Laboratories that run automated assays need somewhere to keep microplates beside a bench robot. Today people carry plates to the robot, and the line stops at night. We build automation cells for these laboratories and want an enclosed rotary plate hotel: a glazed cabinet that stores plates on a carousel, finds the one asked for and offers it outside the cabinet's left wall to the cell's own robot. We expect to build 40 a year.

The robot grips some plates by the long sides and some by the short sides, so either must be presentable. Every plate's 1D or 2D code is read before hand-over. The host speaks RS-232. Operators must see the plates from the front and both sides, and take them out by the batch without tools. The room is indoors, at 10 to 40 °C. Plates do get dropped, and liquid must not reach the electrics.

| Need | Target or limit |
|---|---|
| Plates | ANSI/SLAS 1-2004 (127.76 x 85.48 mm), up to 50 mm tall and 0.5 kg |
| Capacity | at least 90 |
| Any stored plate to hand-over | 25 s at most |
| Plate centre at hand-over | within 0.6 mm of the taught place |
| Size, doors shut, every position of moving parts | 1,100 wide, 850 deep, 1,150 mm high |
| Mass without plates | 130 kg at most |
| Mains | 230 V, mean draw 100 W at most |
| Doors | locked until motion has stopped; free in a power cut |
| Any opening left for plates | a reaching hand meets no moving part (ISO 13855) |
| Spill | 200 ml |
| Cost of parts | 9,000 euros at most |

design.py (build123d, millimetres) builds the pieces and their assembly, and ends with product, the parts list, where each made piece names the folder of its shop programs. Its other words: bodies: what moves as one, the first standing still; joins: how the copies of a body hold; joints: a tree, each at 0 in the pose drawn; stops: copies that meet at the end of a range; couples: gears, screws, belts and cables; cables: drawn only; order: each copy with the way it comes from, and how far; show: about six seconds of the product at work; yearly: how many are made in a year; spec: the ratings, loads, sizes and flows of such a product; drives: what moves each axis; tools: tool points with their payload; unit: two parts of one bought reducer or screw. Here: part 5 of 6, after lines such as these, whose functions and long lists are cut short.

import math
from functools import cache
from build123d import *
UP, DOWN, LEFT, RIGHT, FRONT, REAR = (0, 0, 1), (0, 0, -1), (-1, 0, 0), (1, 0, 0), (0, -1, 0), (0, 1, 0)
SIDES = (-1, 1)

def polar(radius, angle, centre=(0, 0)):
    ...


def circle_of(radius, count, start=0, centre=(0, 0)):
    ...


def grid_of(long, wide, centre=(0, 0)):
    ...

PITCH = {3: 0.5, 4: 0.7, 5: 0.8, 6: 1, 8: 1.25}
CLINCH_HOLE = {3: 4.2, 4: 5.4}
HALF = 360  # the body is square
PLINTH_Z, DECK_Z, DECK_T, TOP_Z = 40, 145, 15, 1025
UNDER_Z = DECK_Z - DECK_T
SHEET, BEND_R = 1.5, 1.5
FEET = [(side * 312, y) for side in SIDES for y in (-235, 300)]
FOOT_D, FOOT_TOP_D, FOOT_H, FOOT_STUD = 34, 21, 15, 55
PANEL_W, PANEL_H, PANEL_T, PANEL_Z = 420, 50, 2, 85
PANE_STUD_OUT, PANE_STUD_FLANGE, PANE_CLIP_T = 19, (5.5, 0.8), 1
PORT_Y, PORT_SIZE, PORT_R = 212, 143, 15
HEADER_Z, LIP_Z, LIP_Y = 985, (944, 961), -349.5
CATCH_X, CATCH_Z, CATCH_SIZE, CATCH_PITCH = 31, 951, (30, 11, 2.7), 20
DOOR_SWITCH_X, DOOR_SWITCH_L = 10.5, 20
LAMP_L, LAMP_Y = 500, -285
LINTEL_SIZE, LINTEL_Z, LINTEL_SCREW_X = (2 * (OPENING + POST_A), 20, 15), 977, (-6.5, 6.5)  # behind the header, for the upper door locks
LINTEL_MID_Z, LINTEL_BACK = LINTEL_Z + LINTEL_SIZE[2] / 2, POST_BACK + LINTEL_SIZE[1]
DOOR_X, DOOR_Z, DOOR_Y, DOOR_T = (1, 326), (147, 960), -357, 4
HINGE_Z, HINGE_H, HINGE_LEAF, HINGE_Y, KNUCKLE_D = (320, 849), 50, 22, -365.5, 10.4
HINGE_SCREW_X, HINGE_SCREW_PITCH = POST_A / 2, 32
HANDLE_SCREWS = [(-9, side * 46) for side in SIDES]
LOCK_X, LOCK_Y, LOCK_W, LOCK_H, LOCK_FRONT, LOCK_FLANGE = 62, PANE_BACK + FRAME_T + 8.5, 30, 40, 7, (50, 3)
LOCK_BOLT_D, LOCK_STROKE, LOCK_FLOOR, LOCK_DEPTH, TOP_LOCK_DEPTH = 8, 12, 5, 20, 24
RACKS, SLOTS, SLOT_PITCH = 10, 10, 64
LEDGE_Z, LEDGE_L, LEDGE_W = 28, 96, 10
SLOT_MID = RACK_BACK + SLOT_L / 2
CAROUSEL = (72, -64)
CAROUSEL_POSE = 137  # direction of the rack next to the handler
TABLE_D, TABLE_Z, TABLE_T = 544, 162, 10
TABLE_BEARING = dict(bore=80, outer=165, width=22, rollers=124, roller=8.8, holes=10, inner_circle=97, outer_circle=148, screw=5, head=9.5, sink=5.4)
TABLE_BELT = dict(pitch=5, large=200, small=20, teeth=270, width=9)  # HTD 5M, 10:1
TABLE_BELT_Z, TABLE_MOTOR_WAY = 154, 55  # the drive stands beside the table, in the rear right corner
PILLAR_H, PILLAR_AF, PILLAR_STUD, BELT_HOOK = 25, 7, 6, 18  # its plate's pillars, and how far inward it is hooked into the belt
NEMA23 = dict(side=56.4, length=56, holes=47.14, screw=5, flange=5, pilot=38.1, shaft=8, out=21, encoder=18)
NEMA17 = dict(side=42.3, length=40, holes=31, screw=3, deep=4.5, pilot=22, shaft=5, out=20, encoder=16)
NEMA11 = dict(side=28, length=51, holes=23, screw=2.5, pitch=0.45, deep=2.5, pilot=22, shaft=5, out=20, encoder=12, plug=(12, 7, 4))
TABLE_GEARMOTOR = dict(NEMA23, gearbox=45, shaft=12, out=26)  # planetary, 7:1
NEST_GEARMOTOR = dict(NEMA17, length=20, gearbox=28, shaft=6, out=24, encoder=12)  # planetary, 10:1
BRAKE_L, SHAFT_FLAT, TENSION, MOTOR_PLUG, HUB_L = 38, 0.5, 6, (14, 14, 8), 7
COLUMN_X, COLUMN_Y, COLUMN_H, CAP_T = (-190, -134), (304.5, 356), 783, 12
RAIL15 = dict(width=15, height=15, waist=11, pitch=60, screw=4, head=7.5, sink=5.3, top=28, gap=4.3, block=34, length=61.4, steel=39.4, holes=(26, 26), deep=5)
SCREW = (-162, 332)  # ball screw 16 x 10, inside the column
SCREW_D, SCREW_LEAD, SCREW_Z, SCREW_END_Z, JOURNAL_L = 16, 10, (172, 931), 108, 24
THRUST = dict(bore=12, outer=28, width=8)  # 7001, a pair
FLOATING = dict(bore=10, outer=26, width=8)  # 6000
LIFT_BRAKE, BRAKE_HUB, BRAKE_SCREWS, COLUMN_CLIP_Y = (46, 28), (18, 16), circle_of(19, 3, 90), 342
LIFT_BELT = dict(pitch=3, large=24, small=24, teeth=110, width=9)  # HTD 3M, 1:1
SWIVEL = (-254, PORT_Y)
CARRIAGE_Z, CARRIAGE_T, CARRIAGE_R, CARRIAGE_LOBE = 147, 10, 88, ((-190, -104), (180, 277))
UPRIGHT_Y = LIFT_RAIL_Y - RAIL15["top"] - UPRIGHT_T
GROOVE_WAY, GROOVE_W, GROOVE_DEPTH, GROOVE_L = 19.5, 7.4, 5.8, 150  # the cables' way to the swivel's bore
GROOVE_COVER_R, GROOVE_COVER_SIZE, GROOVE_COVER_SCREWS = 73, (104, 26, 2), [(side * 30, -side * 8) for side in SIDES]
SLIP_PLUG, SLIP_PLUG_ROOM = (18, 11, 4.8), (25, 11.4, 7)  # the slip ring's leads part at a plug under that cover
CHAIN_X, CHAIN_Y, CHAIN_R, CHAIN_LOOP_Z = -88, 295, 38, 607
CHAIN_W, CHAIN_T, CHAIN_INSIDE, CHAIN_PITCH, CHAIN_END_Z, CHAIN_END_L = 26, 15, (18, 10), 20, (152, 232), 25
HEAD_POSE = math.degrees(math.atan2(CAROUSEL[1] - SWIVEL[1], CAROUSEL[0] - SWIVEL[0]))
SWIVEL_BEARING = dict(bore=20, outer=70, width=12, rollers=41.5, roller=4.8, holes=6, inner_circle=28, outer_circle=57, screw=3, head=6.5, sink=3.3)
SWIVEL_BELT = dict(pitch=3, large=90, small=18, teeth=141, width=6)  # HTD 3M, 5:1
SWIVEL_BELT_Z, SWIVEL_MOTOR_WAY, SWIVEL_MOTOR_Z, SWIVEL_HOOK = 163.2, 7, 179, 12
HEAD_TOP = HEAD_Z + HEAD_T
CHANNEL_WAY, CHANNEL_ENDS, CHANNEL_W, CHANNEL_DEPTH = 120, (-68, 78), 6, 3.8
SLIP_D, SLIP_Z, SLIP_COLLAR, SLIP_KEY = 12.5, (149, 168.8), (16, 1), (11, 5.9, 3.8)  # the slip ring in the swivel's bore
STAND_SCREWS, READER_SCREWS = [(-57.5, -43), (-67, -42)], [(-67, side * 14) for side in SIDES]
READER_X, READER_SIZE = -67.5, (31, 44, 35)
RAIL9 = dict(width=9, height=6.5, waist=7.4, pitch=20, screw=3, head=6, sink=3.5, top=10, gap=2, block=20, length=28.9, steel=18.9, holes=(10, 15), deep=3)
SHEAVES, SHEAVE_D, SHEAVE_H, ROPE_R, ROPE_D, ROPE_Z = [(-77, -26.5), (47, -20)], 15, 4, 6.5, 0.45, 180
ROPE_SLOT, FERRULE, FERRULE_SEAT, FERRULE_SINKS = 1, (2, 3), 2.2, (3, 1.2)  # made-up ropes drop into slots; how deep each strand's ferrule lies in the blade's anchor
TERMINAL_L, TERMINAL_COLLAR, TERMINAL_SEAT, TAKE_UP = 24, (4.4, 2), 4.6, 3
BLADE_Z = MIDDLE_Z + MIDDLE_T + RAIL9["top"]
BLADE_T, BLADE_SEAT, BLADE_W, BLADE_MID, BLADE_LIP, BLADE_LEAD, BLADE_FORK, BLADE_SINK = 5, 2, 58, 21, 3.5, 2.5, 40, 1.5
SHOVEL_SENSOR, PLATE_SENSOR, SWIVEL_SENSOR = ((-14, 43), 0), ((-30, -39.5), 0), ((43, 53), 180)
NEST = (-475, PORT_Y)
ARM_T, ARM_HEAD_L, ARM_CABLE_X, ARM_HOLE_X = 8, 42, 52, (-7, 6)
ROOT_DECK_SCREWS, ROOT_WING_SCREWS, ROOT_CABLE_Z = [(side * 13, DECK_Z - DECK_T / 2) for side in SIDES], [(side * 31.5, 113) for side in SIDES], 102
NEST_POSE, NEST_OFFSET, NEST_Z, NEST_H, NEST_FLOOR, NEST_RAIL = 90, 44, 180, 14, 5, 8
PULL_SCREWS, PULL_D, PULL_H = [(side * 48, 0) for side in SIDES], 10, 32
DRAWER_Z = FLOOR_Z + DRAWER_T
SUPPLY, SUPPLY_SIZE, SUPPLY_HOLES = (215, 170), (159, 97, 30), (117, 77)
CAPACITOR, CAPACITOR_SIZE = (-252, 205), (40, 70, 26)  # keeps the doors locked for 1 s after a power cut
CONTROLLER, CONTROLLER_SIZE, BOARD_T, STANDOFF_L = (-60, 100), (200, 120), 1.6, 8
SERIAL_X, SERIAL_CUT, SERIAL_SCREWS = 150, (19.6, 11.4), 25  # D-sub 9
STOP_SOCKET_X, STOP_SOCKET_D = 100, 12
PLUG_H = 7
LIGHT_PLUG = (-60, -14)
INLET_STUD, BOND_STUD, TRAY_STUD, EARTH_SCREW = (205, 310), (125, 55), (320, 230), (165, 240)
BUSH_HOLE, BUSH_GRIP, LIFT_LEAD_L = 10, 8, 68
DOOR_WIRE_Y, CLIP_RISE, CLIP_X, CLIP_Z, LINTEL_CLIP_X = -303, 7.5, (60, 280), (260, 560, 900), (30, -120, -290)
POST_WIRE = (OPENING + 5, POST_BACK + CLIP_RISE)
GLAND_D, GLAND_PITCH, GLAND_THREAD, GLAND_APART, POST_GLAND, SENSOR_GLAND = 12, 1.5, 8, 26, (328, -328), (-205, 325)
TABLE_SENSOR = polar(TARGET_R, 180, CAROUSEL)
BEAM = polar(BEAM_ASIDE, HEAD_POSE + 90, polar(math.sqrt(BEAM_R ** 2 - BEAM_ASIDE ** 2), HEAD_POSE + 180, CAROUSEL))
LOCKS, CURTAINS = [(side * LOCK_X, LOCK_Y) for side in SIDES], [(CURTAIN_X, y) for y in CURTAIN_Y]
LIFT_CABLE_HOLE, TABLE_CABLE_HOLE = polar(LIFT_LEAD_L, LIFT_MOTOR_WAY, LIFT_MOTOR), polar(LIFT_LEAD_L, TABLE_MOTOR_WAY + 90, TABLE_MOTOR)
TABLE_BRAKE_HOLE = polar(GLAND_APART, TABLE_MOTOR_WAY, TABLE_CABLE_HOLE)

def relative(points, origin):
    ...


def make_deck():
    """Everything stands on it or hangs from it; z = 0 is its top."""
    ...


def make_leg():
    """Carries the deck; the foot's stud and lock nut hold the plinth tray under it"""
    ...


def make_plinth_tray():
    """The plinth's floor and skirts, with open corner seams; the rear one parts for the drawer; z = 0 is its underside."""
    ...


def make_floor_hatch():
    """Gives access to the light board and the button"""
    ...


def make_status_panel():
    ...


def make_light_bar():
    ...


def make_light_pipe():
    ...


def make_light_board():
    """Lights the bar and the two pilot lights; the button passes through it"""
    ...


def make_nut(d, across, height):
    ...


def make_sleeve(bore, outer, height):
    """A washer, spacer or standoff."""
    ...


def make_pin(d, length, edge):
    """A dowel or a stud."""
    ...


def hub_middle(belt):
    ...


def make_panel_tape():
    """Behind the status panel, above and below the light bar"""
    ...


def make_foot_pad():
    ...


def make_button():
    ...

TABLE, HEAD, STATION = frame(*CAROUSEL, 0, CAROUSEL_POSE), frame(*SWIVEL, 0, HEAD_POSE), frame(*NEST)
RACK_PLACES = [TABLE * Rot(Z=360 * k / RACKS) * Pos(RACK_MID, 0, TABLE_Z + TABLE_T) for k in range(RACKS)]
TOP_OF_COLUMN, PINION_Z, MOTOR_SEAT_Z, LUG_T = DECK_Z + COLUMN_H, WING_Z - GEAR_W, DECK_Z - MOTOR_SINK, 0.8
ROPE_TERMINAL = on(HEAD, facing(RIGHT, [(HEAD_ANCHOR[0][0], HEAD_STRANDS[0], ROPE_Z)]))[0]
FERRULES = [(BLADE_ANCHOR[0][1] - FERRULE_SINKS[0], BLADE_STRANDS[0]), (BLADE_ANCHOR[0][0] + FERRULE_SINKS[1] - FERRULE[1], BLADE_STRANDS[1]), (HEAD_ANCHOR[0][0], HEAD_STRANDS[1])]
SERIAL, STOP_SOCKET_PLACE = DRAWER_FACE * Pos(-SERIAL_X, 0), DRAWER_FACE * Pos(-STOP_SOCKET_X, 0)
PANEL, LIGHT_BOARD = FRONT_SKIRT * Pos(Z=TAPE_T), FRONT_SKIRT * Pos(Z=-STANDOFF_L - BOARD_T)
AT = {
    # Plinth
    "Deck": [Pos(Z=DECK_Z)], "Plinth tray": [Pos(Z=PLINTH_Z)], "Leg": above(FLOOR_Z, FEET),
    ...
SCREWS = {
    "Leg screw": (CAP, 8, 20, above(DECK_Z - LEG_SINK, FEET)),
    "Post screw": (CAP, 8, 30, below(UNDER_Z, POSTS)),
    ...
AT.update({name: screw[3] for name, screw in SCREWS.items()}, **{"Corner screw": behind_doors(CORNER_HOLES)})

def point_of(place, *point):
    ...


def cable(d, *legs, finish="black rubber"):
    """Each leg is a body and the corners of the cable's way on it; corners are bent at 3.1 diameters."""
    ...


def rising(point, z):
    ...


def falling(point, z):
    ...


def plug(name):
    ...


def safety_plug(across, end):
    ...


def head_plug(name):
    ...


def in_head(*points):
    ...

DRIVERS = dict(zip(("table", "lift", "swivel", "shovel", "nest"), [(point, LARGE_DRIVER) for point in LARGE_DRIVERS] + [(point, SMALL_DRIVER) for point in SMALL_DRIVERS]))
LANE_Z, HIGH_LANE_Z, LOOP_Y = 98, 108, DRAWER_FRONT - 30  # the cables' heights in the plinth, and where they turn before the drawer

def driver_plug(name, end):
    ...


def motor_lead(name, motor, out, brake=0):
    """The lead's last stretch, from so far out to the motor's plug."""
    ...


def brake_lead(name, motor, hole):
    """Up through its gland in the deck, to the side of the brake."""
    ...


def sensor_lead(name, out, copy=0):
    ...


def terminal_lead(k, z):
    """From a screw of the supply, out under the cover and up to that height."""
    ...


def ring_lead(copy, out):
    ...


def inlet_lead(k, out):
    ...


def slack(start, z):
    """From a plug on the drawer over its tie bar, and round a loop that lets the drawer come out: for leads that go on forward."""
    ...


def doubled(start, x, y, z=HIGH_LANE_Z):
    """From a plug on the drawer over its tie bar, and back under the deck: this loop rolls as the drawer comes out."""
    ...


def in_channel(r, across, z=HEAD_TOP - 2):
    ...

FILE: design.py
def through_chain(start, across):
    """From a plug in the plinth, up through the deck and over the loop, to the chain's moving end."""
    x, front, rear = CHAIN_X + across, CHAIN_Y - CHAIN_R, CHAIN_Y + CHAIN_R
    arch = [(x, *polar(CHAIN_R / math.cos(math.radians(15)), angle, (CHAIN_Y, CHAIN_LOOP_Z))) for angle in range(165, 0, -30)]
    return ("frame", *doubled(start, start[0] + 45, 140), (x, 220, HIGH_LANE_Z), (x, front, HIGH_LANE_Z), (x, front, CHAIN_END_Z[0])), ("chain loop", *arch), ("carriage", (x, rear, CHAIN_END_Z[1]), (x, rear, 190))


def in_groove(side, *radii):
    return [(*polar(1.7, GROOVE_WAY + side * 90, polar(r, GROOVE_WAY, SWIVEL)), CARRIAGE_Z + GROOVE_DEPTH - 2) for r in radii]


def to_slip_plug(side):
    """Down through the carriage plate, and along its groove to the slip ring's plug."""
    slot, end = in_groove(side, GROOVE_L - 1, GROOVE_COVER_R + SLIP_PLUG[0] / 2)
    return "carriage", (-108, 290, 190), *falling(slot, 190), end


def down_post(name, side, across):
    """Under the lintel, down the clips behind a front post, and through the gland at its foot to the drawer."""
    clip, gland = [(side * x + across, y) for x, y in (POST_WIRE, POST_GLAND)]
    return (*clip, CLIP_Z[-1] + 25), (*clip, CLIP_Z[0] - 25), (*gland, DECK_Z + 45), (*gland, LANE_Z), (plug(name)[0], -170, LANE_Z), *slack(plug(name), LANE_Z)[::-1]


def door_leads(name, start, across):
    """A pair of wires in clips under the roof, and down the right front post."""
    x, (_, y, z) = POST_WIRE[0] + across, start[-1]
    way = [*start, (x, y, z), (x, y, LINTEL_Z - 15), *down_post(name, 1, across)]
    return [cable(1.3, ("frame", *[Vector(point) + Vector(0.6, 0.6, 0.6) * side for point in way]), finish=finish) for side, finish in zip(SIDES, ("black plastic", "red plastic"))]


def top_lock_lead(name, side):
    """Along the lintel's clips, and down the left front post."""
    x, y, z, across = side * LOCK_X, LINTEL_BACK + CLIP_RISE, LINTEL_MID_Z + 1.7 * side, -1.7 * side
    start = [(x, back, LINTEL_Z - 27) for back in (LOCK_Y - LOCK_FRONT + TOP_LOCK_DEPTH, y)]
    return cable(3.2, ("frame", *start, (x, y, z), (across - POST_WIRE[0], y, z), (across - POST_WIRE[0], y, LINTEL_Z - 15), *down_post(name, -1, across)))


def by_sensor_gland(name, k, *way):
    """Up through the gland beside the column, over in a drip loop, and along the deck to a switch, or up the column to the brake."""
    gland, top = polar(1.8, 90 * k, SENSOR_GLAND), DECK_Z + 40
    return cable(2.5, ("frame", *doubled(plug(name), *gland), (*gland, top), *falling(way[0], top), *way[1:]))


def to_nest(start, y, z):
    return *doubled(start, -300 + 2 * y, 170, ROOT_CABLE_Z + z), (-325, PORT_Y + y, ROOT_CABLE_Z + z), (-390, PORT_Y + y, ROOT_CABLE_Z + z)


def wiring():
    nest_hole, rotor, rise = (NEST[0] + ARM_CABLE_X, NEST[1]), SLIP_KEY[0] / 2, CHANNEL_ENDS[0] + 2
    nest_home, nest_eye = sensor_lead("Nest switch", 8), sensor_lead("Nest eye", 11)
    limit, near_port, far_port, low = sensor_lead("Limit switch", 27.5), sensor_lead("Port switch", 8.5), sensor_lead("Port switch", 4, 1), DECK_Z + 4.5
    (lane_x, port_y, port_z), lane_y, shovel_lead = near_port[0], limit[0][1], motor_lead("Shovel", NEMA11, 30)
    ferrules = [in_head((x + FERRULE[1] / 2, y, ROPE_Z)) for x, y in FERRULES]
    bypass = [in_channel(r, across) for r, across in ((-23, 1.8), (-15, 7.5), (-6, 11.5), (6, 11.5), (15, 7.5), (23, 1.8))]
    wraps = [[(*polar(ROPE_R / math.cos(math.radians(15)), angle, sheave), ROPE_Z) for angle in angles] for sheave, angles in zip(SHEAVES, (range(105, 270, 30), range(285, 450, 30)))]
    return [
        cable(2.5, ("frame", *inlet_lead(0, 20), *terminal_lead(0, PANEL_Z + 14)[::-1]), finish="brown plastic"),
        cable(2.5, ("frame", *inlet_lead(1, 20), *terminal_lead(1, PANEL_Z + 14)[::-1]), finish="blue plastic"),
        cable(2.5, ("frame", *inlet_lead(2, 20), *ring_lead(0, 14)), finish="green plastic"),
        cable(2.5, ("frame", *terminal_lead(2, 84), (150, 200, 84), (BOND_STUD[0], 130, 84), *ring_lead(1, 18)), finish="green plastic"),
        cable(2.5, ("frame", *ring_lead(2, 20)[::-1], *doubled((88, BOND_STUD[1], 0), EARTH_SCREW[0], 170)[1:], *ring_lead(5, 20)), finish="green plastic"),
        cable(2.5, ("frame", *ring_lead(3, 20)[::-1], *doubled((190, 10, 0), TRAY_STUD[0], 60, 70)[1:], *ring_lead(4, 30)), finish="green plastic"),
        cable(2.5, ("frame", *terminal_lead(3, LANE_Z - 10), *falling(point_of(Pos(*plug("supply")), 2.5, 0, 0), LANE_Z - 10))),
        cable(2.5, ("frame", *terminal_lead(6, LANE_Z - 10), *falling(point_of(Pos(*plug("supply")), -2.5, 0, 0), LANE_Z - 10)), finish="red plastic"),
        *[cable(5, ("frame", *rising(plug(f"{name} driver"), LANE_Z), *falling(driver_plug(name, -1), LANE_Z)), finish="grey plastic") for name in DRIVERS],
        cable(5, ("frame", *rising(plug("safety"), LANE_Z - 6), *falling(safety_plug(24, 1), LANE_Z)), finish="yellow plastic"),
        cable(3, ("frame", *rising(safety_plug(0, 1), LANE_Z - 10), *falling((CAPACITOR[0], CAPACITOR[1] - CAPACITOR_SIZE[1] / 2 + 16, DRAWER_Z + CAPACITOR_SIZE[2]), LANE_Z - 10))),
        cable(6, ("frame", *doubled(driver_plug("table", 1), *TABLE_CABLE_HOLE), *motor_lead("Table", TABLE_GEARMOTOR, LIFT_LEAD_L, BRAKE_L))),
        cable(3.5, ("frame", *doubled(plug("table brake"), TABLE_BRAKE_HOLE[0], 250), *brake_lead("Table", TABLE_GEARMOTOR, TABLE_BRAKE_HOLE))),
        cable(6, ("frame", *doubled(driver_plug("lift", 1), 60, 265), (*LIFT_CABLE_HOLE, HIGH_LANE_Z), *motor_lead("Lift", NEMA23, LIFT_LEAD_L))),
        by_sensor_gland("lift brake", 1, *[(x, y, TOP_OF_COLUMN + CAP_T + LIFT_BRAKE[1] / 2) for x, y in ((COLUMN_X[0] - CLIP_RISE, COLUMN_CLIP_Y), (SCREW[0] - LIFT_BRAKE[0] / 2 + 0.5, SCREW[1]))]),
        cable(3, ("frame", *slack(plug("table home"), 90)[:-1], (TABLE_SENSOR[0], LOOP_Y - 40, 90), *falling(point_of(AT["Table switch"][0], 0, 0, -45), 90))),
        cable(3, ("frame", *doubled(plug("beam"), *BEAM, LANE_Z), point_of(AT["Beam sensor"][0], 0, 0, -45))),
        *[cable(3, ("frame", *doubled(plug(name), *stick, HIGH_LANE_Z + 4 * k), (*stick, UNDER_Z - 1))) for k, (name, stick) in enumerate(zip(("curtain sender", "curtain receiver"), CURTAINS))],
        *[cable(3, ("frame", *slack(plug(name), LANE_Z), (plug(name)[0], -170, LANE_Z), *[point_of(case, 0, LOCK_DEPTH - LOCK_FRONT + y, -30) for y in (40, 0)])) for name, case in zip(("left lock", "right lock"), AT["Lock case"])],
        top_lock_lead("left top lock", -1), top_lock_lead("right top lock", 1),
        by_sensor_gland("lift home", 0, (lane_x + 3, lane_y, low), *limit),
        by_sensor_gland("left port switch", 3, (lane_x, lane_y, port_z), *near_port),
        by_sensor_gland("right port switch", 2, (lane_x - 3, lane_y, low), (lane_x, port_y, low), (far_port[0][0] - 10, port_y, low), *far_port),
        cable(5, *through_chain(driver_plug("swivel", 1), 5.5), ("carriage", (-112, 300, 196), (-112, 283, SWIVEL_MOTOR_Z + 60), *motor_lead("Swivel", NEMA17, 28))),
        cable(3.2, *through_chain(driver_plug("shovel", 1), 1), to_slip_plug(1)),
        cable(3.2, ("head", in_channel(rotor, -1.2), *rising(in_channel(CHANNEL_ENDS[1] - 2, -1.2), shovel_lead[0][2]), *shovel_lead)),
        cable(3.2, *through_chain(plug("head"), -2.6), to_slip_plug(-1)),
        *[cable(3.2, ("carriage", *in_groove(side, GROOVE_COVER_R - SLIP_PLUG[0] / 2, SLIP_D / 2 - 0.2))) for side in SIDES],
        cable(3.2, ("head", in_channel(-rotor, -1.2), *rising(in_channel(rise, -1.2), 200), *falling(head_plug("controller"), 200))),
        cable(2.5, *through_chain(plug("swivel home"), -6), ("carriage", (-108, 296, 182), (-108, UPRIGHT_Y - 1.7, 182), (-136, UPRIGHT_Y - 1.7, 182), *sensor_lead("Swivel switch", 50))),
        cable(3.2, ("head", *rising(head_plug("reader"), 215), *in_head((READER_X, -45, 215), (READER_X, -READER_SIZE[1] / 2, 215)))),
        cable(2, ("head", *rising(head_plug("shovel"), 196), *falling(in_channel(rise, 1.8), 196), *bypass, in_channel(52, 1.8), in_channel(68, 1.8, HEAD_TOP + 1.3), *in_head((-48, 58, HEAD_TOP + 1.3)), *sensor_lead("Shovel switch", 29))),
        cable(2, ("head", *rising(head_plug("plate"), 206), *in_head((-46, -57, 206), (-46, PLATE_SENSOR[0][1], 206)), *sensor_lead("Plate eye", 11))),
        cable(5, ("frame", *to_nest(driver_plug("nest", 1), 0, -2.5), *motor_lead("Nest", NEST_GEARMOTOR, 40))),
        cable(2.5, ("frame", *to_nest(plug("nest home"), 2, 2.5), (nest_hole[0], nest_hole[1] + 2, ROOT_CABLE_Z + 2.5), (nest_hole[0], nest_hole[1] + 2, 168), (nest_hole[0] - 20, nest_home[0][1] + 3, 164), (nest_home[0][0], nest_home[0][1] + 3, nest_home[0][2]), nest_home[1])),
        cable(2.2, ("frame", *to_nest(plug("nest eye"), -2, 2.5), (nest_hole[0], nest_hole[1] - 2, ROOT_CABLE_Z + 2.5), (nest_hole[0], nest_hole[1] - 2, 168), *nest_eye)),
        *[lead for name, side in (("left door", -1), ("right door", 1))
          for lead in door_leads(name, [(side * DOOR_SWITCH_X, y, z) for y, z in ((LIP_Y + DOOR_SWITCH_L, CATCH_Z), (DOOR_WIRE_Y, CATCH_Z), (DOOR_WIRE_Y, TOP_Z - CLIP_RISE + 1.5 * side))], 1.7 * side)],
        *door_leads("lamp", [(LAMP_L / 2, LAMP_Y, TOP_Z - SHEET - 4)], 0),
        cable(4, ("frame", *slack(plug("lights"), 78), *[point_of(LIGHT_BOARD, *LIGHT_PLUG, -z) for z in (40, PLUG_H)]), finish="grey plastic"),
        *[cable(3, ("frame", *slack(plug(name), PANEL_Z), (plug(name)[0], -170, PANEL_Z), *[point_of(AT["Button"][0], 0, 2.5 * side, -z) for z in (60, 26)])) for name, side in zip(("button", "stop button"), SIDES)],
        cable(4, ("frame", *rising(plug("serial"), LANE_Z - 6), (SERIAL_X, 80, LANE_Z - 6), *[point_of(SERIAL, 0, 0, -z) for z in (50, 10)]), finish="grey plastic"),
        cable(4, ("frame", *rising(safety_plug(-24, 1), LANE_Z), (STOP_SOCKET_X + 15, 150, LANE_Z), *[point_of(STOP_SOCKET_PLACE, 0, 0, -z) for z in (40, 12)])),
        cable(ROPE_D, ("blade", *ferrules[0]), ("middle", *in_head(*wraps[0])), ("head", point_of(ROPE_TERMINAL, 0, 0, TERMINAL_L / 2)), finish="stainless steel"),
        cable(ROPE_D, ("blade", *ferrules[1]), ("middle", *in_head(*wraps[1][::-1])), ("head", *ferrules[2]), finish="stainless steel"),
    ]


# ======================================================================== The list of pieces, and the order of assembly

def copies(*names):
    """All copies of each piece; a name with its number stands for itself."""
    return [copy for name in names for copy in ([f"{name}-{k + 1}" for k in range(len(AT[name]))] if name in AT else [name])]


def share(count, k, *names):
    """The k-th of so many equal shares of each piece's copies."""
    return [copy for name in names for copy in copies(name)[k * len(AT[name]) // count:(k + 1) * len(AT[name]) // count]]


def place_of(copy):
    name, number = copy.rsplit("-", 1)
    return AT[name][int(number) - 1]


def way_of(place, way=UP):
    return [round(value, 5) + 0 for value in Vector(point_of(place, *way)) - place.position]


def put(way, travel, *names):
    return [{"put": [name for name in names if name[0] == "@"] or copies(*names), "from": list(way), "travel": travel}]


def fasten(*names, travel=50, back=False, **more):
    """Screws, pins and nuts, each along its own axis."""
    ways = {}
    for copy in copies(*names):
        ways.setdefault(tuple(way_of(place_of(copy), DOWN if back else UP)), []).append(copy)
    return [{"put": group, "from": list(way), "travel": travel, **more} for way, group in ways.items()]


def fasten_rail(name, slider, by):
    """The block is pushed along to bare the holes under it."""
    place = place_of(slider)
    covered = [copy for copy in copies(name) if (place_of(copy).position - place.position).length < abs(by) / 2]
    return fasten(*[copy for copy in copies(name) if copy not in covered]) + fasten(*covered, aside={slider: [by * value for value in way_of(place, RIGHT)]})


def first(*names):
    return [{"put": copies(*names)}]


def group(name, *steps):
    return [{"group": name, "steps": [step for some in steps for step in some]}]


def wound(name):
    return [{"put": copies(name), "in_place": "wound"}]


def drive_set(name, wheel, screw, way):
    """A motor with its pulley or pinion set on the shaft."""
    return group(f"{name} drive", first(f"{name} motor", f"{name} motor shaft"), put(way, 40, wheel), fasten(screw))


def belt_drive(name, plate, screw):
    """A NEMA 23 motor on its plate, with the pulley set on the shaft below."""
    return group(f"{name} drive", first(plate), put(UP, 40, f"{name} motor", f"{name} motor shaft"), fasten(f"{name} motor screw", travel=180), put(DOWN, 40, f"{name} pulley"), fasten(screw, travel=15))


def rack_steps(k):
    """Its screws are tightened with the rack squared in a jig."""
    sides, sheets = share(RACKS, k, "Rack side"), share(RACKS, k, "Ledge sheet")
    nuts = share(RACKS, k, "Rack clinch nut")
    walls = [group(side, first(side), put(way_of(place_of(side), FRONT), 30, sheet), fasten(*own, travel=5)) + put(UP, 30, "@" + side) for side, sheet, own in zip(sides, sheets, (nuts[::2], nuts[1::2]))]
    steps = [first(*share(RACKS, k, "Rack foot")), *walls, fasten(*share(RACKS, k, "Rack foot screw")), put(way_of(RACK_PLACES[k], LEFT), 140, *share(RACKS, k, "Rack back")),
             fasten(*share(RACKS, k, "Rack back screw with thread lock", "Rack top screw with thread lock"))]
    outward = [40 * value for value in way_of(RACK_PLACES[k], RIGHT)]
    return group(f"rack {k + 1}", *steps) + put(UP, 900, f"@rack {k + 1}") + [{"put": share(RACKS, k, "Thumb screw"), "path": [[0, 0, 20], outward, [0, 0, 800]]}]


def door_steps(k):
    def own(*names):
        return share(2, k, *names)

    steps = [first(*own("Door frame")), put(REAR, 20, *own("Door stiffener")), put(FRONT, 20, *own("Door pane")), put(FRONT, 20, *own("Door corner", "Handle")),
             put(REAR, 20, *own("Striker", "Keeper", "Coded keeper")), fasten(*own("Corner screw", "Handle screw", "Keeper screw with thread lock")), put(FRONT, 20, *own("Door leaf", "Post leaf")), fasten(*own("Door leaf screw"))]
    return group(f"door {k + 1}", *steps) + put(FRONT, 60, f"@door {k + 1}") + fasten(*own("Post leaf screw"))


def wall_steps(k, name, inward):
    def own(*names):
        return share(2, k, *names)

    steps = [first(f"{name} wall"), put(inward, 40, f"Port frame-{k + 1}", *own("Pane stud")), fasten(*share(4, k, "Port clinch nut")), put(inward, 40, *own("Pane tape")), put(inward, 40, f"{name} pane"),
             put(inward, 20, *own("Pane clip")), fasten(*own("Pane nut"), travel=20), put(RIGHT, 20, "Port blank-1") * k]
    return group(f"{name.lower()} wall", *steps) + put([-value for value in inward], 60, f"@{name.lower()} wall")


def assembly_order():
    ahead, astern = way_of(HEAD, RIGHT), way_of(HEAD, LEFT)
    steps = [
        first("Deck"),
        fasten("Cable gland", "Bundle gland"), put(UP, 20, "Motor rim", "Chain rim", "Door stop"), fasten("Door stop screw"),
        group("port switches", first("Switch block"), put(FRONT, 20, "Port switch"), fasten("Sensor screw-7", "Sensor screw-8")), put(UP, 30, "@port switches"), fasten("Switch block screw"),
        group("beam", first("Tilt plate"), put(UP, 60, "Beam sensor"), fasten("Beam sensor nut"), put(DOWN, 50, "Tilt ring")), put(UP, 60, "@beam"), fasten("Tilt screw with thread lock"),
        put(DOWN, 60, "Lock gasket"), put(DOWN, 60, "Lock case", "Lock bolt"), fasten("Lock screw", "Pillar"), wound("Table belt"),
        put(UP, 60, "Table switch"), fasten("Table switch nut"), put(UP, 30, "Table inner ring", "Table outer ring"), fasten("Table outer screw"),
        group("carousel", first("Turntable"), put(UP, 30, "Rack pin", "Diamond pin"), put(DOWN, 30, "Pulley ring"), fasten("Ring screw", "Table target")), put(UP, 60, "@carousel"), fasten("Table inner screw"),
        # The ring is lowered into the slack belt; the drive is then hooked into its free end, and drawn outward
        belt_drive("Table", "Motor plate-1", "Table set screw"), [{"put": ["@Table drive"], "path": [[*polar(-BELT_HOOK, TABLE_MOTOR_WAY), 0], [0, 0, 60]]}], fasten(*share(2, 0, "Motor plate screw")),
        group("spindle", first("Ball screw", "Ball nut"), put(UP, 800, "Nut arm"), fasten("Ball nut screw"), put(DOWN, 90, "Buffer-1"), put(DOWN, 90, "Thrust cover"),
              put(DOWN, 90, "Thrust inner ring-1", "Thrust outer ring-1"), put(DOWN, 90, "Thrust inner ring-2", "Thrust outer ring-2"), put(DOWN, 90, "Lock nut"), put(DOWN, 90, "Thrust housing")),
        put(UP, 80, "@spindle"), fasten("Housing screw"),
        group("column", first("Lift column"), put(LEFT, 20, "Column clip"), put(FRONT, 30, "Lift rail", "Lift block"), put(FRONT, 30, "Limit switch"), fasten("Sensor screw-1"), fasten_rail("Lift rail screw", "Lift block-1", 100)),
        put(UP, 820, "@column"), fasten("Column screw"),
        group("cap", first("Column cap"), put(DOWN, 20, "Buffer-2")), put(UP, 40, "@cap"), put(UP, 30, "Top inner ring", "Top outer ring"), put(UP, 20, "Circlip"), fasten("Cap screw"),
        put(UP, 30, "Brake hub"), fasten("Brake set screw", travel=15), put(UP, 40, "Lift brake"), fasten("Brake screw"),
        put(DOWN, 40, "Screw pulley"), fasten("Lift set screw-2"),
        belt_drive("Lift", "Motor plate-2", "Lift set screw-1"), put(UP, 60, "@Lift drive"), fasten(*share(2, 1, "Motor plate screw")), wound("Lift belt"),
        group("head",
              first("Head base"), put(UP, 30, "Head pin", "Slide stop"), put(DOWN, 30, "Swivel inner ring", "Swivel outer ring"), fasten("Swivel outer screw", "Swivel target"),
              put(DOWN, 30, "Slip ring stator", "Slip ring rotor"),  # its leads are laid in the channel before the rail covers it
              put(UP, 30, "Slide rail-1", "Slide block-1"), fasten_rail("Lower rail screw", "Slide block-1", 60),
              group("anchor", first("Head anchor"), put(astern, 40, "Rope terminal", "Rope ferrule-3"), put(ahead, 30, "Rope spring"), fasten("Rope nut")), put(UP, 30, "@anchor"), fasten("Head anchor screw"),
              put(UP, 30, "Shovel switch", "Plate eye", "Board spacer"), put(UP, 30, "Head board"), fasten("Sensor screw-3", "Sensor screw-4", "Head board screw"),
              group("slide", first("Middle slide"), put(DOWN, 20, "Gear rack"), fasten("Gear rack screw", "Shovel target"), put(UP, 30, "Slide rail-2", "Slide block-2"), fasten_rail("Upper rail screw", "Slide block-2", 60), put(UP, 20, "Blade stop"), put(UP, 20, "Sheave hub", "Sheave"), fasten("Sheave screw")),
              put(UP, 40, "@slide"), fasten("Wing screw"),
              group("blade", first("Blade"), put(DOWN, 20, "Blade anchor"), fasten("Blade anchor screw"), put(ahead, 10, "Rope ferrule-1"), put(astern, 10, "Rope ferrule-2")), put(UP, 40, "@blade"), fasten("Blade screw"),
              put(UP, 30, "Guide spacer"), put(UP, 30, "Left guide", "Right guide"), fasten("Centring screw"),
              group("shovel motor", first("Shovel bracket"), drive_set("Shovel", "Pinion", "Pinion set screw", DOWN), put(UP, 60, "@Shovel drive"), fasten("Shovel motor screw")), put(UP, 60, "@shovel motor"), fasten("Shovel foot screw"),
              group("reader", first("Reader stand"), put(UP, 20, "Code reader"), fasten("Reader screw")), put(UP, 60, "@reader"), fasten("Stand screw")),
        group("flag", first("Lift flag"), put(FRONT, 20, "Lift flag nut")), group("upright", first("Carriage upright"), put(REAR, 20, "@flag")), put(FRONT, 30, "@upright"), fasten("Lift block screw", "Nut arm screw"),
        group("chain arm", first("Chain arm"), fasten(*share(2, 1, "Chain clinch nut"), travel=5)), put(UP, 30, "@chain arm"), fasten("Chain arm screw"),
        group("carriage",
              first("Carriage plate"), put(UP, 30, "Swivel stop", "Swivel switch"), fasten("Sensor screw-2"), wound("Swivel belt"), put(UP, 60, "@head"), fasten("Swivel inner screw"),
              group("swivel motor", first("Swivel bracket"), drive_set("Swivel", "Swivel pulley", "Swivel set screw", DOWN), put(UP, 40, "@Swivel drive"), fasten("Swivel motor screw")),
              # The head is lowered into the slack belt, and the motor hooked into its free end; a worn belt comes out the same way
              [{"put": ["@swivel motor"], "path": [[*polar(-SWIVEL_HOOK, SWIVEL_MOTOR_WAY), 0], [0, 0, 100]]}], fasten("Swivel foot screw"),
              put(DOWN, 20, "Slip ring plug"), put(DOWN, 20, "Groove cover"), fasten("Groove cover screw")),
        put(LEFT, 300, "@carriage"), fasten("Upright screw"), put(DOWN, 30, "Deck plug"), put(UP, 40, "Curtain sender", "Curtain receiver"), fasten("Curtain screw"),
        group("chain foot", first("Chain foot"), fasten(*share(2, 0, "Chain clinch nut"), travel=5)), put(UP, 40, "@chain foot"), fasten("Chain foot screw"),
        put(UP, 600, "Chain fixed end", "Chain loop", "Chain moving end"), fasten(*share(2, 0, "Chain end screw"), travel=70), [{"put": share(2, 1, "Chain end screw"), "path": [[0, -68, 0], [-300, 0, 0]]}],
        put(DOWN, 20, "Earth washer-4"), put(DOWN, 20, "Earth terminal-6"), fasten("Earth screw"), put(DOWN, 30, "Leg"), fasten("Leg screw"), put(UP, 30, "Front post", "Rear post"), fasten("Post screw"), put(REAR, 20, "Post clip"),
        group("plinth",
              first("Plinth tray"), fasten("Light standoff", "Earth stud-3", back=True), fasten("Skirt clinch nut", "Hatch clinch nut", travel=10), put(LEFT, 20, "Grommet"),
              put(FRONT, 20, "Panel tape"), put(FRONT, 20, "Status panel"), put(FRONT, 20, "Light bar", "Light pipe"), put(FRONT, 40, "Button"), fasten("Button nut"), put(REAR, 40, "Light board"), fasten("Light board screw"),
              put(UP, 20, "Earth washer-3"), put(UP, 20, "Earth terminal-5"), fasten("Earth nut-3"), put(DOWN, 20, "Floor hatch"), fasten("Hatch screw")),
        put(DOWN, 120, "@plinth"),
        group("drawer",
              first("Drawer"), fasten("Controller standoff", "Driver stud", "Earth stud-1", "Earth stud-2", back=True), fasten("Inlet clinch nut", "Runner clinch nut"), put(REAR, 20, "Drawer pull"), fasten("Pull screw"),
              put(UP, 100, "Controller board", "Safety controller", "Lock capacitor", "Power supply", "Large driver", "Small driver"), fasten("Controller screw", "Supply screw", "Driver nut"),
              put(REAR, 40, "Mains inlet", "Stop socket", "Serial socket"), fasten("Inlet screw", "Jack post"), fasten("Jack post nut", "Stop socket nut", travel=20), fasten("Stop plug"), put(FRONT, 30, "Inlet boot"), put(UP, 20, "Terminal cover"),
              put(UP, 20, "Earth washer-1", "Earth washer-2"), *[put(UP, 20, f"Earth terminal-{k}") for k in (1, 2, 3, 4)], fasten("Earth nut-1", "Earth nut-2")),
        put(REAR, 440, "@drawer"), fasten("Drawer runner", "Drawer screw", travel=30),
        *[group(f"foot {k}", first(f"Foot pad-{k}"), put(UP, 20, f"Foot stud-{k}"), put(UP, 50, f"Foot nut-{k}")) + put(DOWN, 50, f"@foot {k}") for k in range(1, len(FEET) + 1)],
        *[rack_steps(k) for k in range(RACKS)],
        group("lintel", first("Lintel"), put(DOWN, 20, "Top lock case", "Top lock bolt"), fasten("Top lock screw"), put(REAR, 20, "Lintel clip")), put(UP, 60, "@lintel"), fasten("Lintel screw"),
        wall_steps(0, "Left", RIGHT), wall_steps(1, "Right", LEFT), fasten("Sill screw", travel=20),
        group("rear panel", first("Rear panel"), put(FRONT, 20, "Port frame-3", "Port frame-4"), fasten(*share(2, 1, "Port clinch nut")), put(REAR, 20, "Port blank-2", "Port blank-3")),
        put(REAR, 40, "@rear panel"), fasten("Rear screw", "Blank screw"),
        door_steps(0), door_steps(1),
        group("roof", first("Roof"), fasten("Catch clinch nut"), put(DOWN, 20, "Lamp", "Roof clip", "Reflector"), put(FRONT, 30, "Catch", "Door switch"), fasten("Catch screw", "Door switch nut")),
        [{"put": ["@roof"], "path": [[0, 0, 18], [0, -11, 0], [0, 0, 100]]}], fasten("Roof screw"),  # the door switches hook in under the lintel
        put(LEFT, 30, "Nest root"), fasten("Root screw"),
        group("nest", first("Nest arm"), fasten("Cable bush"),
              group("post", first("Nest post"), fasten("Flag pin"), *[put(DOWN, 20, f"Nest inner ring-{k}", f"Nest outer ring-{k}") for k in (1, 2)]), put(UP, 40, "@post"),
              put(DOWN, 40, "Nest motor", "Nest motor shaft"), fasten("Nest motor screw"), fasten("Nest set screw", travel=15), put(LEFT, 20, "Nest switch"), put(UP, 20, "Nest eye"), fasten("Sensor screw-5", "Sensor screw-6")),
        put(UP, 120, "@nest"), fasten("Nest arm screw"),
        group("cover", first("Nest cover"), fasten("Saddle clinch nut", travel=10), put(FRONT, 20, "Tie saddle"), fasten("Saddle screw")), put(FRONT, 80, "@cover"), put(REAR, 30, "Nest lid"), fasten("Box screw"), fasten("Wing washer"), fasten("Root wing screw"),
        group("tray", first("Nest tray"), *[put(way_of(place_of(guide), RIGHT), 20, guide) for guide in copies("Tall guide", "Nest guide")], fasten("Tall guide screw", "Guide screw")),
        put(UP, 40, "@tray"), fasten("Tray screw"),
    ]
    return [step for some in steps for step in some]


ALUMINIUM, SHEET_ALUMINIUM, STEEL = "aluminium 6061-T6", "aluminium 5052-H32", "steel DC01"
WHITE, BLACK, TINTED = "#ececec paint", "#1c1c1c paint", "black clear"
MADE = [
    (ALUMINIUM, "aluminium", ["Deck", "Turntable", "Pulley ring", "Column cap", "Thrust housing", "Nut arm", "Carriage upright", "Carriage plate", "Head base", "Reader stand", "Middle slide", "Nest root", "Nest arm", "Nest post", "Nest tray"]),
    (ALUMINIUM, "aluminium", ["Head anchor", "Blade anchor", "Switch block"]),
    (ALUMINIUM, "#181818 anodised", ["Keeper"]),
    ("spring steel", "steel", ["Rope spring"]),
    (ALUMINIUM, "aluminium", ["Front post", "Rear post", "Lintel"]),
    ("aluminium 6063-T6", "aluminium", ["Lift column"]),
    ("aluminium 7075-T6", "aluminium", ["Blade"]),
    (SHEET_ALUMINIUM, "#303032 anodised", ["Rack foot", "Rack side", "Ledge sheet", "Rack back"]),
    (STEEL, WHITE, ["Plinth tray", "Left wall", "Right wall", "Rear panel", "Port frame", "Port blank", "Roof", "Nest cover", "Nest lid", "Floor hatch"]),
    ("galvanised steel DX51D", "zinc steel", ["Drawer"]),
    ("mild steel S235", BLACK, ["Door frame", "Door stiffener"]),
    ("mild steel S235", "zinc steel", ["Motor plate", "Tilt plate"]),
    (STEEL, "zinc steel", ["Chain foot", "Chain arm", "Swivel bracket", "Shovel bracket", "Thrust cover", "Groove cover", "Striker"]),
    ("free-cutting steel 11SMnPb30", "zinc steel", ["Leg"]),
    ("stainless steel 303", "stainless steel", ["Pinion", "Gear rack"]),
    ("acrylic", TINTED, ["Left pane", "Right pane", "Door pane"]),
    ("acrylic", "#050505 plastic", ["Status panel"]),
    ("acrylic", "#10f020 plastic", ["Light bar"]),  # frosted, in the colour of its LEDs
    ("acrylic", "clear", ["Light pipe"]),
    ("PA12", "#202020 plastic", ["Door corner"]),
    ("acetal (POM)", "black plastic", ["Nest guide", "Tall guide", "Door stop", "Left guide", "Right guide"]),
    ("rubber NBR", "black rubber", ["Buffer", "Motor rim", "Chain rim", "Lock gasket"]),
    ("FR4", "green plastic", ["Controller board", "Light board", "Head board"]),
]


def tapped(d, points, z, pitch=None, male=False):
    return [{"male": male, "d": d, "pitch": pitch or PITCH[d], "from": [x, y, z[0]], "to": [x, y, z[1]]} for x, y in points]


def bought(name, material, finish, grams, *threads, **more):
    return {"bought": name, "material": material, "finish": finish, "grams": grams, **({"threads": sum(threads, [])} if threads else {}), **more}


def stepper(name, label, motor, grams):
    threads = [tapped(motor["screw"], grid_of(motor["holes"], motor["holes"]), (0, -motor["deep"]), motor.get("pitch"))] if "deep" in motor else []
    return {f"{name} motor": bought(label, "laminated steel", "black paint", grams, *threads),
            f"{name} motor shaft": bought(label, "stainless steel 303", "ground steel", round(motor["shaft"] ** 2 * (motor["length"] + motor["out"]) / 170))}


def pulley(belt, bore, screw, grams):
    outside = bore / 2 + 1.5 * screw
    thread = [{"male": False, "d": screw, "pitch": PITCH[screw], "from": [outside, 0, hub_middle(belt)], "to": [bore / 2, 0, hub_middle(belt)]}]
    return bought(f"flanged timing pulley {belt['small']}-{belt['pitch']}M-{belt['width']} HTD, bore {bore}, one set screw", "aluminium", "aluminium", grams, thread)


def timing_belt(belt, grams):
    return bought(f"timing belt HTD {belt['teeth'] * belt['pitch']}-{belt['pitch']}M-{belt['width']}", "rubber", "black rubber", grams)


def roller_bearing(name, bearing, static, grams):
    label = f"bolted crossed roller bearing {bearing['bore']} x {bearing['outer']} x {bearing['width']}, sealed, static {static} kN"
    return {f"{name} inner ring": bought(label, "bearing steel 100Cr6", "ground steel", grams[0], tapped(bearing["screw"], circle_of(bearing["inner_circle"] / 2, bearing["holes"]), (0, bearing["width"]))),
            f"{name} outer ring": bought(label, "bearing steel 100Cr6", "ground steel", grams[1])}


def guide_rail(name, label, rail, grams):
    return {f"{name} rail": bought(label, "bearing steel 100Cr6", "ground steel", grams[0]),
            f"{name} block": bought(label, "bearing steel 100Cr6", "ground steel", grams[1], tapped(rail["screw"], grid_of(*rail["holes"]), (rail["top"], rail["top"] - rail["deep"])))}


AXIS, CHAIN = [(0, 0)], "energy chain, inside 18 x 10, radius 38, 48 links, with end connectors and tie combs"
BALL_SCREW, HINGE, FOOT = "ball screw and nut 16 x 10, thread 759 long, 10.8 kN", "die-cast hinge 43 x 50, screwed from behind, 180 degrees", "levelling foot M8 x 55, base 34, 200 kg"
PUSH_BUTTON, STOP_SOCKET, SHEAVE = "stainless push button switch M16, momentary, 1 make and 1 break contact, 24 V 3 A, with nut", "round panel socket M12, 4 poles, 4 A, with nut", "ball bearing sheave 3 x 15 x 4 for wire rope, with rope guard"
PROXIMITY, EYE = "flat inductive proximity sensor 24 V NPN, 23 x 8 x 7.4", "flat reflective light sensor 24 V NPN, 23 x 8 x 7.4"
DOOR_LOCK = "solenoid guard lock 24 V 7 W, holding 1.5 W, IP67, bolt 8, stroke 12, locked by power and released by its spring, with bolt contact"
TOP_LOCK = "RFID-coded solenoid guard lock 24 V 7 W, holding 1.5 W, PL e, two safe outputs, bolt 8, stroke 12, locked by power and released by its spring"
POWER_SUPPLY = "enclosed power supply 24 V 150 W, 6.5 A, 159 x 97 x 30, with clip-on terminal cover"
SLIP_RING = "capsule slip ring 12.5 x 20, 14 ways, 1.5 A, gold contacts"
SCREW_BRAKE = "spring-applied brake 24 V 0.3 N m, 46 x 28, with hub for a shaft of 10"
CURTAIN = "of a safety light curtain 24 V, type 4, finger resolution 14, height 140, with two fields of two safe outputs each"
BOUGHT = {
    **{name: {"bought": f"{standard} M{d}x{length}"} for name, (standard, d, length, _) in SCREWS.items()},

    **{name: {"bought": label} for name, label in {
        "Corner screw": "TAPPING 2.9x9.5", "Foot nut": "ISO4032 M8", "Earth nut": "ISO4032 M4", "Lift flag nut": "ISO4032 M4", "Driver nut": "ISO4032 M3", "Jack post nut": "ISO4032 M3",
        "Door switch nut": "ISO4035 M6", "Table switch nut": "ISO4035 M8x1", "Beam sensor nut": "ISO4035 M8x1", "Pane nut": "ISO4032 M4", "Rope nut": "ISO10511 M3", "Wing washer": "ISO7089 M4", "Earth stud": "STUD M4x12", "Driver stud": "STUD M3x8",
        "Skirt clinch nut": "CLINCH M4", "Runner clinch nut": "CLINCH M4", "Rack clinch nut": "CLINCH M4", **{f"{place} clinch nut": "CLINCH M3" for place in ("Hatch", "Inlet", "Chain", "Port", "Catch", "Saddle")},
        "Light standoff": "STANDOFF M3x8", "Controller standoff": "STANDOFF M3x8",
        "Tilt ring": "ORING 8x3", "Blade stop": "ISO2338 3x8", "Swivel stop": "ISO2338 4x14", "Head pin": "ISO2338 4x14", "Slide stop": "ISO2338 4x14", "Flag pin": "ISO2338 3x20",
        "Top inner ring": "BEARING 6000", "Top outer ring": "BEARING 6000", "Nest inner ring": "BEARING 6903", "Nest outer ring": "BEARING 6903"}.items()},
    "Thumb screw": bought("knurled thumb screw M5 x 16, low, head 20 x 4", "free-cutting steel 11SMnPb30", "blackened steel", 12, tapped(5, AXIS, (0, -16), male=True)),
    **stepper("Table", "closed-loop stepper gearmotor NEMA 23, 56 x 56, 1.2 N m, 2.8 A, with planetary gearbox 7:1 of 10 arcmin, 1000-line encoder and spring-applied brake 24 V 0.3 N m", TABLE_GEARMOTOR, 1650),
    **stepper("Lift", "closed-loop stepper motor NEMA 23, 56 x 56, 1.2 N m, 2.8 A, with 1000-line encoder", NEMA23, 870),
    **stepper("Swivel", "closed-loop stepper motor NEMA 17, 42 x 40, 0.42 N m, 1.7 A, with 1000-line encoder", NEMA17, 330),
    **stepper("Nest", "closed-loop stepper gearmotor NEMA 17, 42 x 20, 0.13 N m, 1 A, with planetary gearbox 10:1 of 10 arcmin and 1000-line encoder", NEST_GEARMOTOR, 380),
    **stepper("Shovel", "closed-loop stepper motor NEMA 11, 28 x 51, 0.12 N m, 0.67 A, with 1000-line encoder", NEMA11, 215),
    "Table pulley": pulley(TABLE_BELT, TABLE_GEARMOTOR["shaft"], 4, 27), "Lift pulley": pulley(LIFT_BELT, NEMA23["shaft"], 4, 17),
    "Screw pulley": pulley(LIFT_BELT, FLOATING["bore"], 4, 16), "Swivel pulley": pulley(SWIVEL_BELT, NEMA17["shaft"], 3, 8),
    "Table belt": timing_belt(TABLE_BELT, 46), "Lift belt": timing_belt(LIFT_BELT, 7), "Swivel belt": timing_belt(SWIVEL_BELT, 6),
    **roller_bearing("Table", TABLE_BEARING, 50.9, (1050, 1550)), **roller_bearing("Swivel", SWIVEL_BEARING, 8.35, (85, 205)),
    **guide_rail("Lift", "profile rail and carriage 15, standard, 760 long, 11.4 kN", RAIL15, (1100, 180)),
    **guide_rail("Slide", "profile rail and carriage miniature 9, standard, 136 long, 1.86 kN", RAIL9, (52, 16)),
    "Ball screw": bought(BALL_SCREW, "hardened shaft steel", "ground steel", 1230, tapped(THRUST["bore"], AXIS, (SCREW_Z[0] - JOURNAL_L, SCREW_Z[0] - 2 * THRUST["width"] + 1), 1, True)),
    "Ball nut": bought(BALL_SCREW, "bearing steel 100Cr6", "ground steel", 241),
    "Thrust inner ring": bought("angular contact ball bearing 7001, 12 x 28 x 8, sealed", "bearing steel 100Cr6", "ground steel", 7),
    "Thrust outer ring": bought("angular contact ball bearing 7001, 12 x 28 x 8, sealed", "bearing steel 100Cr6", "ground steel", 14),
    "Lock nut": bought("shaft lock nut M12 x 1, self-locking", "steel C45", "blackened steel", 10, tapped(THRUST["bore"], AXIS, (0, 6), 1)),
    "Circlip": bought("external circlip DIN 471, 10 x 1", "spring steel", "blackened steel", 0.4, flexible=True),
    "Lift brake": bought(SCREW_BRAKE, "steel C45", "blackened steel", 260),
    "Brake hub": bought(SCREW_BRAKE, "steel C45", "blackened steel", 22, [{"male": False, "d": 3, "pitch": PITCH[3], "from": [BRAKE_HUB[0] / 2, 0, BRAKE_HUB[1] / 2], "to": [FLOATING["bore"] / 2, 0, BRAKE_HUB[1] / 2]}]),
    **{name: bought(CHAIN, "PA6-GF30", "black plastic", grams) for name, grams in (("Chain fixed end", 85), ("Chain loop", 110), ("Chain moving end", 20))},
    "Sheave": bought(SHEAVE, "stainless steel 420", "stainless steel", 3), "Sheave hub": bought(SHEAVE, "stainless steel 420", "stainless steel", 1),
    **{name: bought(PROXIMITY, "PBT", "grey plastic", 4) for name in ("Limit switch", "Swivel switch", "Shovel switch", "Nest switch")},
    **{name: bought(EYE, "PBT", "grey plastic", 4) for name in ("Plate eye", "Nest eye")},
    "Port switch": bought("flat inductive proximity sensor 24 V PNP, for all metals, range 2, 23 x 8 x 7.4", "PBT", "grey plastic", 4),
    "Table switch": bought("inductive proximity sensor M8 x 1, 24 V NPN", "brass", "nickel", 14, tapped(8, AXIS, (0, -40), 1, True)),
    "Beam sensor": bought("retro-reflective laser light barrier M8 x 1, class 1, range 1.5 m, 24 V NPN", "brass", "nickel", 14, tapped(8, AXIS, (0, -40), 1, True)),
    "Reflector": bought("self-adhesive reflector 40 x 3", "acrylic", "white plastic", 4),
    **{f"Curtain {end}": bought(f"{end} {CURTAIN}", "PC", "#202020 plastic", 70) for end in ("sender", "receiver")},
    "Lock case": bought(DOOR_LOCK, "zinc", "zinc steel", 130), "Lock bolt": bought(DOOR_LOCK, "stainless steel 303", "stainless steel", 19),
    "Top lock case": bought(TOP_LOCK, "PA6-GF30", "black plastic", 95), "Top lock bolt": bought(TOP_LOCK, "stainless steel 303", "stainless steel", 14),
    "Coded keeper": bought("RFID-coded keeper 40 x 16.5 x 10, for a bolt of 8", "zinc", BLACK, 35),
    "Safety controller": bought("safety controller 24 V 4 W, PL e, 20 inputs, 12 self-monitoring outputs of 1 A with off-delay, in two groups that are fed apart", "PC", "yellow plastic", 260),
    "Lock capacitor": bought("capacitor module 24 V, 0.33 F, 40 x 70 x 26, with blocking diodes and charging resistor", "PC", "black plastic", 70),
    "Slip ring stator": bought(SLIP_RING, "PC", "black plastic", 5), "Slip ring rotor": bought(SLIP_RING, "PC", "black plastic", 1),
    "Slip ring plug": bought("keyed wire-to-wire plug and socket, 14 ways in two rows, pitch 1.25, 1 A", "PA6", "white plastic", 1),
    "Rope ferrule": bought("copper stop ferrule 2 x 3, crimped on stainless wire rope 0.45, 7 x 19", "copper", "copper", 0.1),
    "Rope terminal": bought("threaded terminal M3 x 24 with collar, swaged on stainless wire rope 0.45, 7 x 19", "stainless steel 303", "stainless steel", 1.4,
                            tapped(3, AXIS, (TERMINAL_COLLAR[1] + 12, TERMINAL_COLLAR[1] + TERMINAL_L), male=True)),
    "Guide spacer": bought("spacer sleeve for M3, 3.2 x 6 x 16", "aluminium", "aluminium", 0.9),
    **{name: bought(f"hardened locating pin 6 m6 x 18, {kind}, with tapered nose", "stainless steel 420", "ground steel", 4) for name, kind in (("Rack pin", "round"), ("Diamond pin", "diamond"))},
    "Pillar": bought("steel hexagon standoff M4 x 25, male and female, 7 across flats", "free-cutting steel 11SMnPb30", "zinc steel", 8, tapped(4, AXIS, (0, -PILLAR_STUD), male=True), tapped(4, AXIS, (PILLAR_H, PILLAR_H - 9))),
    "Drawer runner": bought("low-head shoulder screw 8 x 2, M4 x 5", "stainless steel 303", "stainless steel", 4, tapped(4, AXIS, (0, -5), male=True)),
    "Drawer pull": bought("bow handle 96 x 32, bar 10, tapped M4", "aluminium", "aluminium", 28, tapped(4, PULL_SCREWS, (0, 10))),
    "Pane stud": bought("capacitor discharge weld stud ISO 13918 PT, M4 x 6", "mild steel S235", WHITE, 0.6, tapped(4, AXIS, (PANE_STUD_FLANGE[1], 6), male=True)),
    "Pane clip": bought("offset panel clip 21 x 12, offset 4.5", "steel DC01", WHITE, 2.3),
    "Tie saddle": bought("cable tie saddle 17 x 8 for a screw M3", "PA6", "white plastic", 0.5),
    "Door switch": bought("plunger door switch M6, closed when pressed, travel 2.5, 24 V 1 A", "brass", "nickel", 3, tapped(6, AXIS, (0, -DOOR_SWITCH_L), male=True)),
    "Code reader": bought("fixed 1D and 2D code reader, 5 V 1.5 W, serial", "zinc", "black paint", 70, tapped(3, relative(READER_SCREWS, (READER_X, 0)), (0, 5))),
    "Board spacer": bought("spacer sleeve for M3, 3.2 x 6 x 4", "aluminium", "aluminium", 0.2),
    "Post leaf": bought(HINGE, "zinc", BLACK, 42, tapped(4, [(HINGE_SCREW_X, end * HINGE_SCREW_PITCH / 2) for end in SIDES], (HALF + HINGE_Y, -1))),
    "Door leaf": bought(HINGE, "zinc", BLACK, 62, tapped(4, [(-HINGE_SCREW_X, end * HINGE_SCREW_PITCH / 2) for end in SIDES], (HINGE_Y - DOOR_Y, -1))),
    "Handle": bought("recessed pull handle 54 x 110, with two M4 inserts", "PA6-GF30", "#202020 plastic", 38, tapped(4, HANDLE_SCREWS, (0, 6.5))),
    "Catch": bought("flat magnetic catch 30 x 11, 15 N", "neodymium magnet", "nickel", 6),
    **{name: bought("double-sided acrylic foam tape 9 x 0.6, from the roll", "foam", "black rubber", grams) for name, grams in (("Pane tape", 10), ("Panel tape", 1.5))},
    "Lamp": bought("LED light bar 24 V 5 W, 500 long", "PC", "white plastic", 60),
    "Foot pad": bought(FOOT, "PA6-GF30", "black plastic", 11), "Foot stud": bought(FOOT, "stainless steel 304", "stainless steel", 25, tapped(8, AXIS, (FOOT_H, FOOT_H + FOOT_STUD - 5), male=True)),
    "Power supply": bought(POWER_SUPPLY, "aluminium", "aluminium", 480, tapped(3, grid_of(*SUPPLY_HOLES), (0, 4))), "Terminal cover": bought(POWER_SUPPLY, "PC", "clear", 2),
    "Large driver": bought("closed-loop stepper driver 24 V, 5.6 A peak, with two-channel safe torque off, enable input, and an input that selects its current limit", "aluminium", "black paint", 270),
    "Small driver": bought("closed-loop stepper driver 24 V, 2.5 A peak, with two-channel safe torque off and enable input", "aluminium", "black paint", 110),
    "Mains inlet": bought("IEC appliance inlet with switch and fuse, C14, 10 A, screwed, fuse T3.15 A", "PA6", "black plastic", 30),
    "Inlet boot": bought("push-on insulating boot 25.5 x 45.5 x 27 inside", "rubber", "black rubber", 12),
    "Serial socket": bought("D-sub 9 panel socket", "zinc", "nickel", 9), "Jack post": bought("D-sub jack post, 4-40 inside, stud M3 x 6", "brass", "nickel", 1, tapped(3, AXIS, (0, -6), male=True)),
    "Stop plug": bought("round shorting cap M12, 4 poles, bridged in pairs", "zinc", "nickel", 12, tapped(STOP_SOCKET_D, AXIS, (0, 5.5), 1)),
    "Stop socket": bought(STOP_SOCKET, "zinc", "nickel", 8, tapped(STOP_SOCKET_D, AXIS, (0, -12), 1, True), tapped(STOP_SOCKET_D, AXIS, (1.5, 7), 1, True)),
    "Stop socket nut": bought(STOP_SOCKET, "brass", "nickel", 1, tapped(STOP_SOCKET_D, AXIS, (0, 2.5), 1)),
    "Button": bought(PUSH_BUTTON, "stainless steel 304", "stainless steel", 14, tapped(16, AXIS, (0, -20), 1, True)), "Button nut": bought(PUSH_BUTTON, "brass", "nickel", 3, tapped(16, AXIS, (0, 3), 1)),
    "Grommet": bought("push-in grommet 16 x 11.6 for 1.5 mm sheet", "rubber", "black rubber", 1),
    "Cable gland": {"bought": "GLAND M12", "finish": "black plastic"},
    "Bundle gland": bought("cable gland M12 x 1.5, with a sealing insert for several leads, nylon, IP68", "PA6", "black plastic", 4, tapped(GLAND_D, AXIS, (0, -GLAND_THREAD), GLAND_PITCH, True)),
    "Deck plug": bought("rubber blanking plug for a hole of 10, 15 long", "rubber NBR", "black rubber", 2),
    "Cable bush": bought("nylon snap bush for a hole of 10 in a wall of 8, bore 8", "PA6", "black plastic", 0.3, flexible=True),
    **{name: bought("self-adhesive cable clip 14 x 10", "PA6", "black plastic", 0.4) for name in ("Roof clip", "Post clip", "Lintel clip", "Column clip")},
    "Earth washer": bought("serrated lock washer DIN 6798 A, M4", "spring steel", "zinc steel", 0.2),
    "Earth terminal": bought("bare ring lug for M4, crimped, 1.5 mm2", "copper", "tin", 1),
}

RACK_PIECES = ("Rack foot", "Rack side", "Ledge sheet", "Rack back", "Rack clinch nut", "Thumb screw", "Rack foot screw", "Rack top screw with thread lock", "Rack back screw with thread lock")
DOOR_PIECES = ("Door pane", "Door frame", "Door corner", "Handle", "Door leaf", "Striker", "Door stiffener", "Corner screw", "Handle screw", "Door leaf screw", "Keeper", "Coded keeper", "Keeper screw with thread lock")
# Each bolt: its joint, the pieces of its lock, and the way that it is thrown
BOLTS = [(f"{hand} {kind.lower()}", f"{kind} case-{k}", f"{kind} bolt-{k}", way) for kind, way in (("Lock", UP), ("Top lock", DOWN)) for k, hand in ((1, "left"), (2, "right"))]
RACK_TURN = HEAD_POSE + 180 - CAROUSEL_POSE  # brings the first rack before the shovel
SHOWN_SLOT, RACK_STROKE, NEST_STROKE = 6, (math.dist(CAROUSEL, SWIVEL) - SLOT_MID - BLADE_MID) / 2, (SWIVEL[0] - NEST[0] - NEST_OFFSET - BLADE_MID) / 2
SLOT_LIFT = TABLE_Z + TABLE_T + LEDGE_Z + SHOWN_SLOT * SLOT_PITCH - BLADE_Z - BLADE_SEAT


def hinge(name, base, moves, at, axis=UP, **more):
    return {"name": name, "type": "hinge", "on": base, "moves": moves, "at": list(at), "axis": list(axis), **more}


def slide(name, base, moves, block_copy, span, **more):
    place = place_of(block_copy)
    return {"name": name, "type": "slide", "on": base, "moves": moves, "at": list(place.position), "axis": way_of(place, RIGHT), "range": list(span), **more}


def pairs(one, other, how):
    """Joins every copy of one piece to its share of the other."""
    many, few = copies(one), copies(other)
    return [[copy, few[k * len(few) // len(many)], how] for k, copy in enumerate(many)]


if __name__ == "__main__":
    assembly = Compound(children=[
        *[at * make_deck() for at in AT["Deck"]],  # Deck
        *[at * make_plinth_tray() for at in AT["Plinth tray"]],  # Plinth tray
        *[at * make_leg() for at in AT["Leg"]],  # Leg
        *[at * make_foot_pad() for at in AT["Foot pad"]],  # Foot pad
        *[at * make_pin(8, FOOT_H + FOOT_STUD - 5, 0.6) for at in AT["Foot stud"]],  # Foot stud
        *[at * make_nut(8, 13, 6.8) for at in AT["Foot nut"]],  # Foot nut
        *[at * make_status_panel() for at in AT["Status panel"]],  # Status panel
        *[at * make_light_bar() for at in AT["Light bar"]],  # Light bar
        *[at * make_light_pipe() for at in AT["Light pipe"]],  # Light pipe
        *[at * make_panel_tape() for at in AT["Panel tape"]],  # Panel tape
        *[at * make_button() for at in AT["Button"]],  # Button
        *[at * make_nut(16, 19, 3) for at in AT["Button nut"]],  # Button nut
        *[at * make_light_board() for at in AT["Light board"]],  # Light board
        *[at * make_sleeve(3, CLINCH_HOLE[3], STANDOFF_L) for at in AT["Light standoff"]],  # Light standoff
        *[at * make_floor_hatch() for at in AT["Floor hatch"]],  # Floor hatch
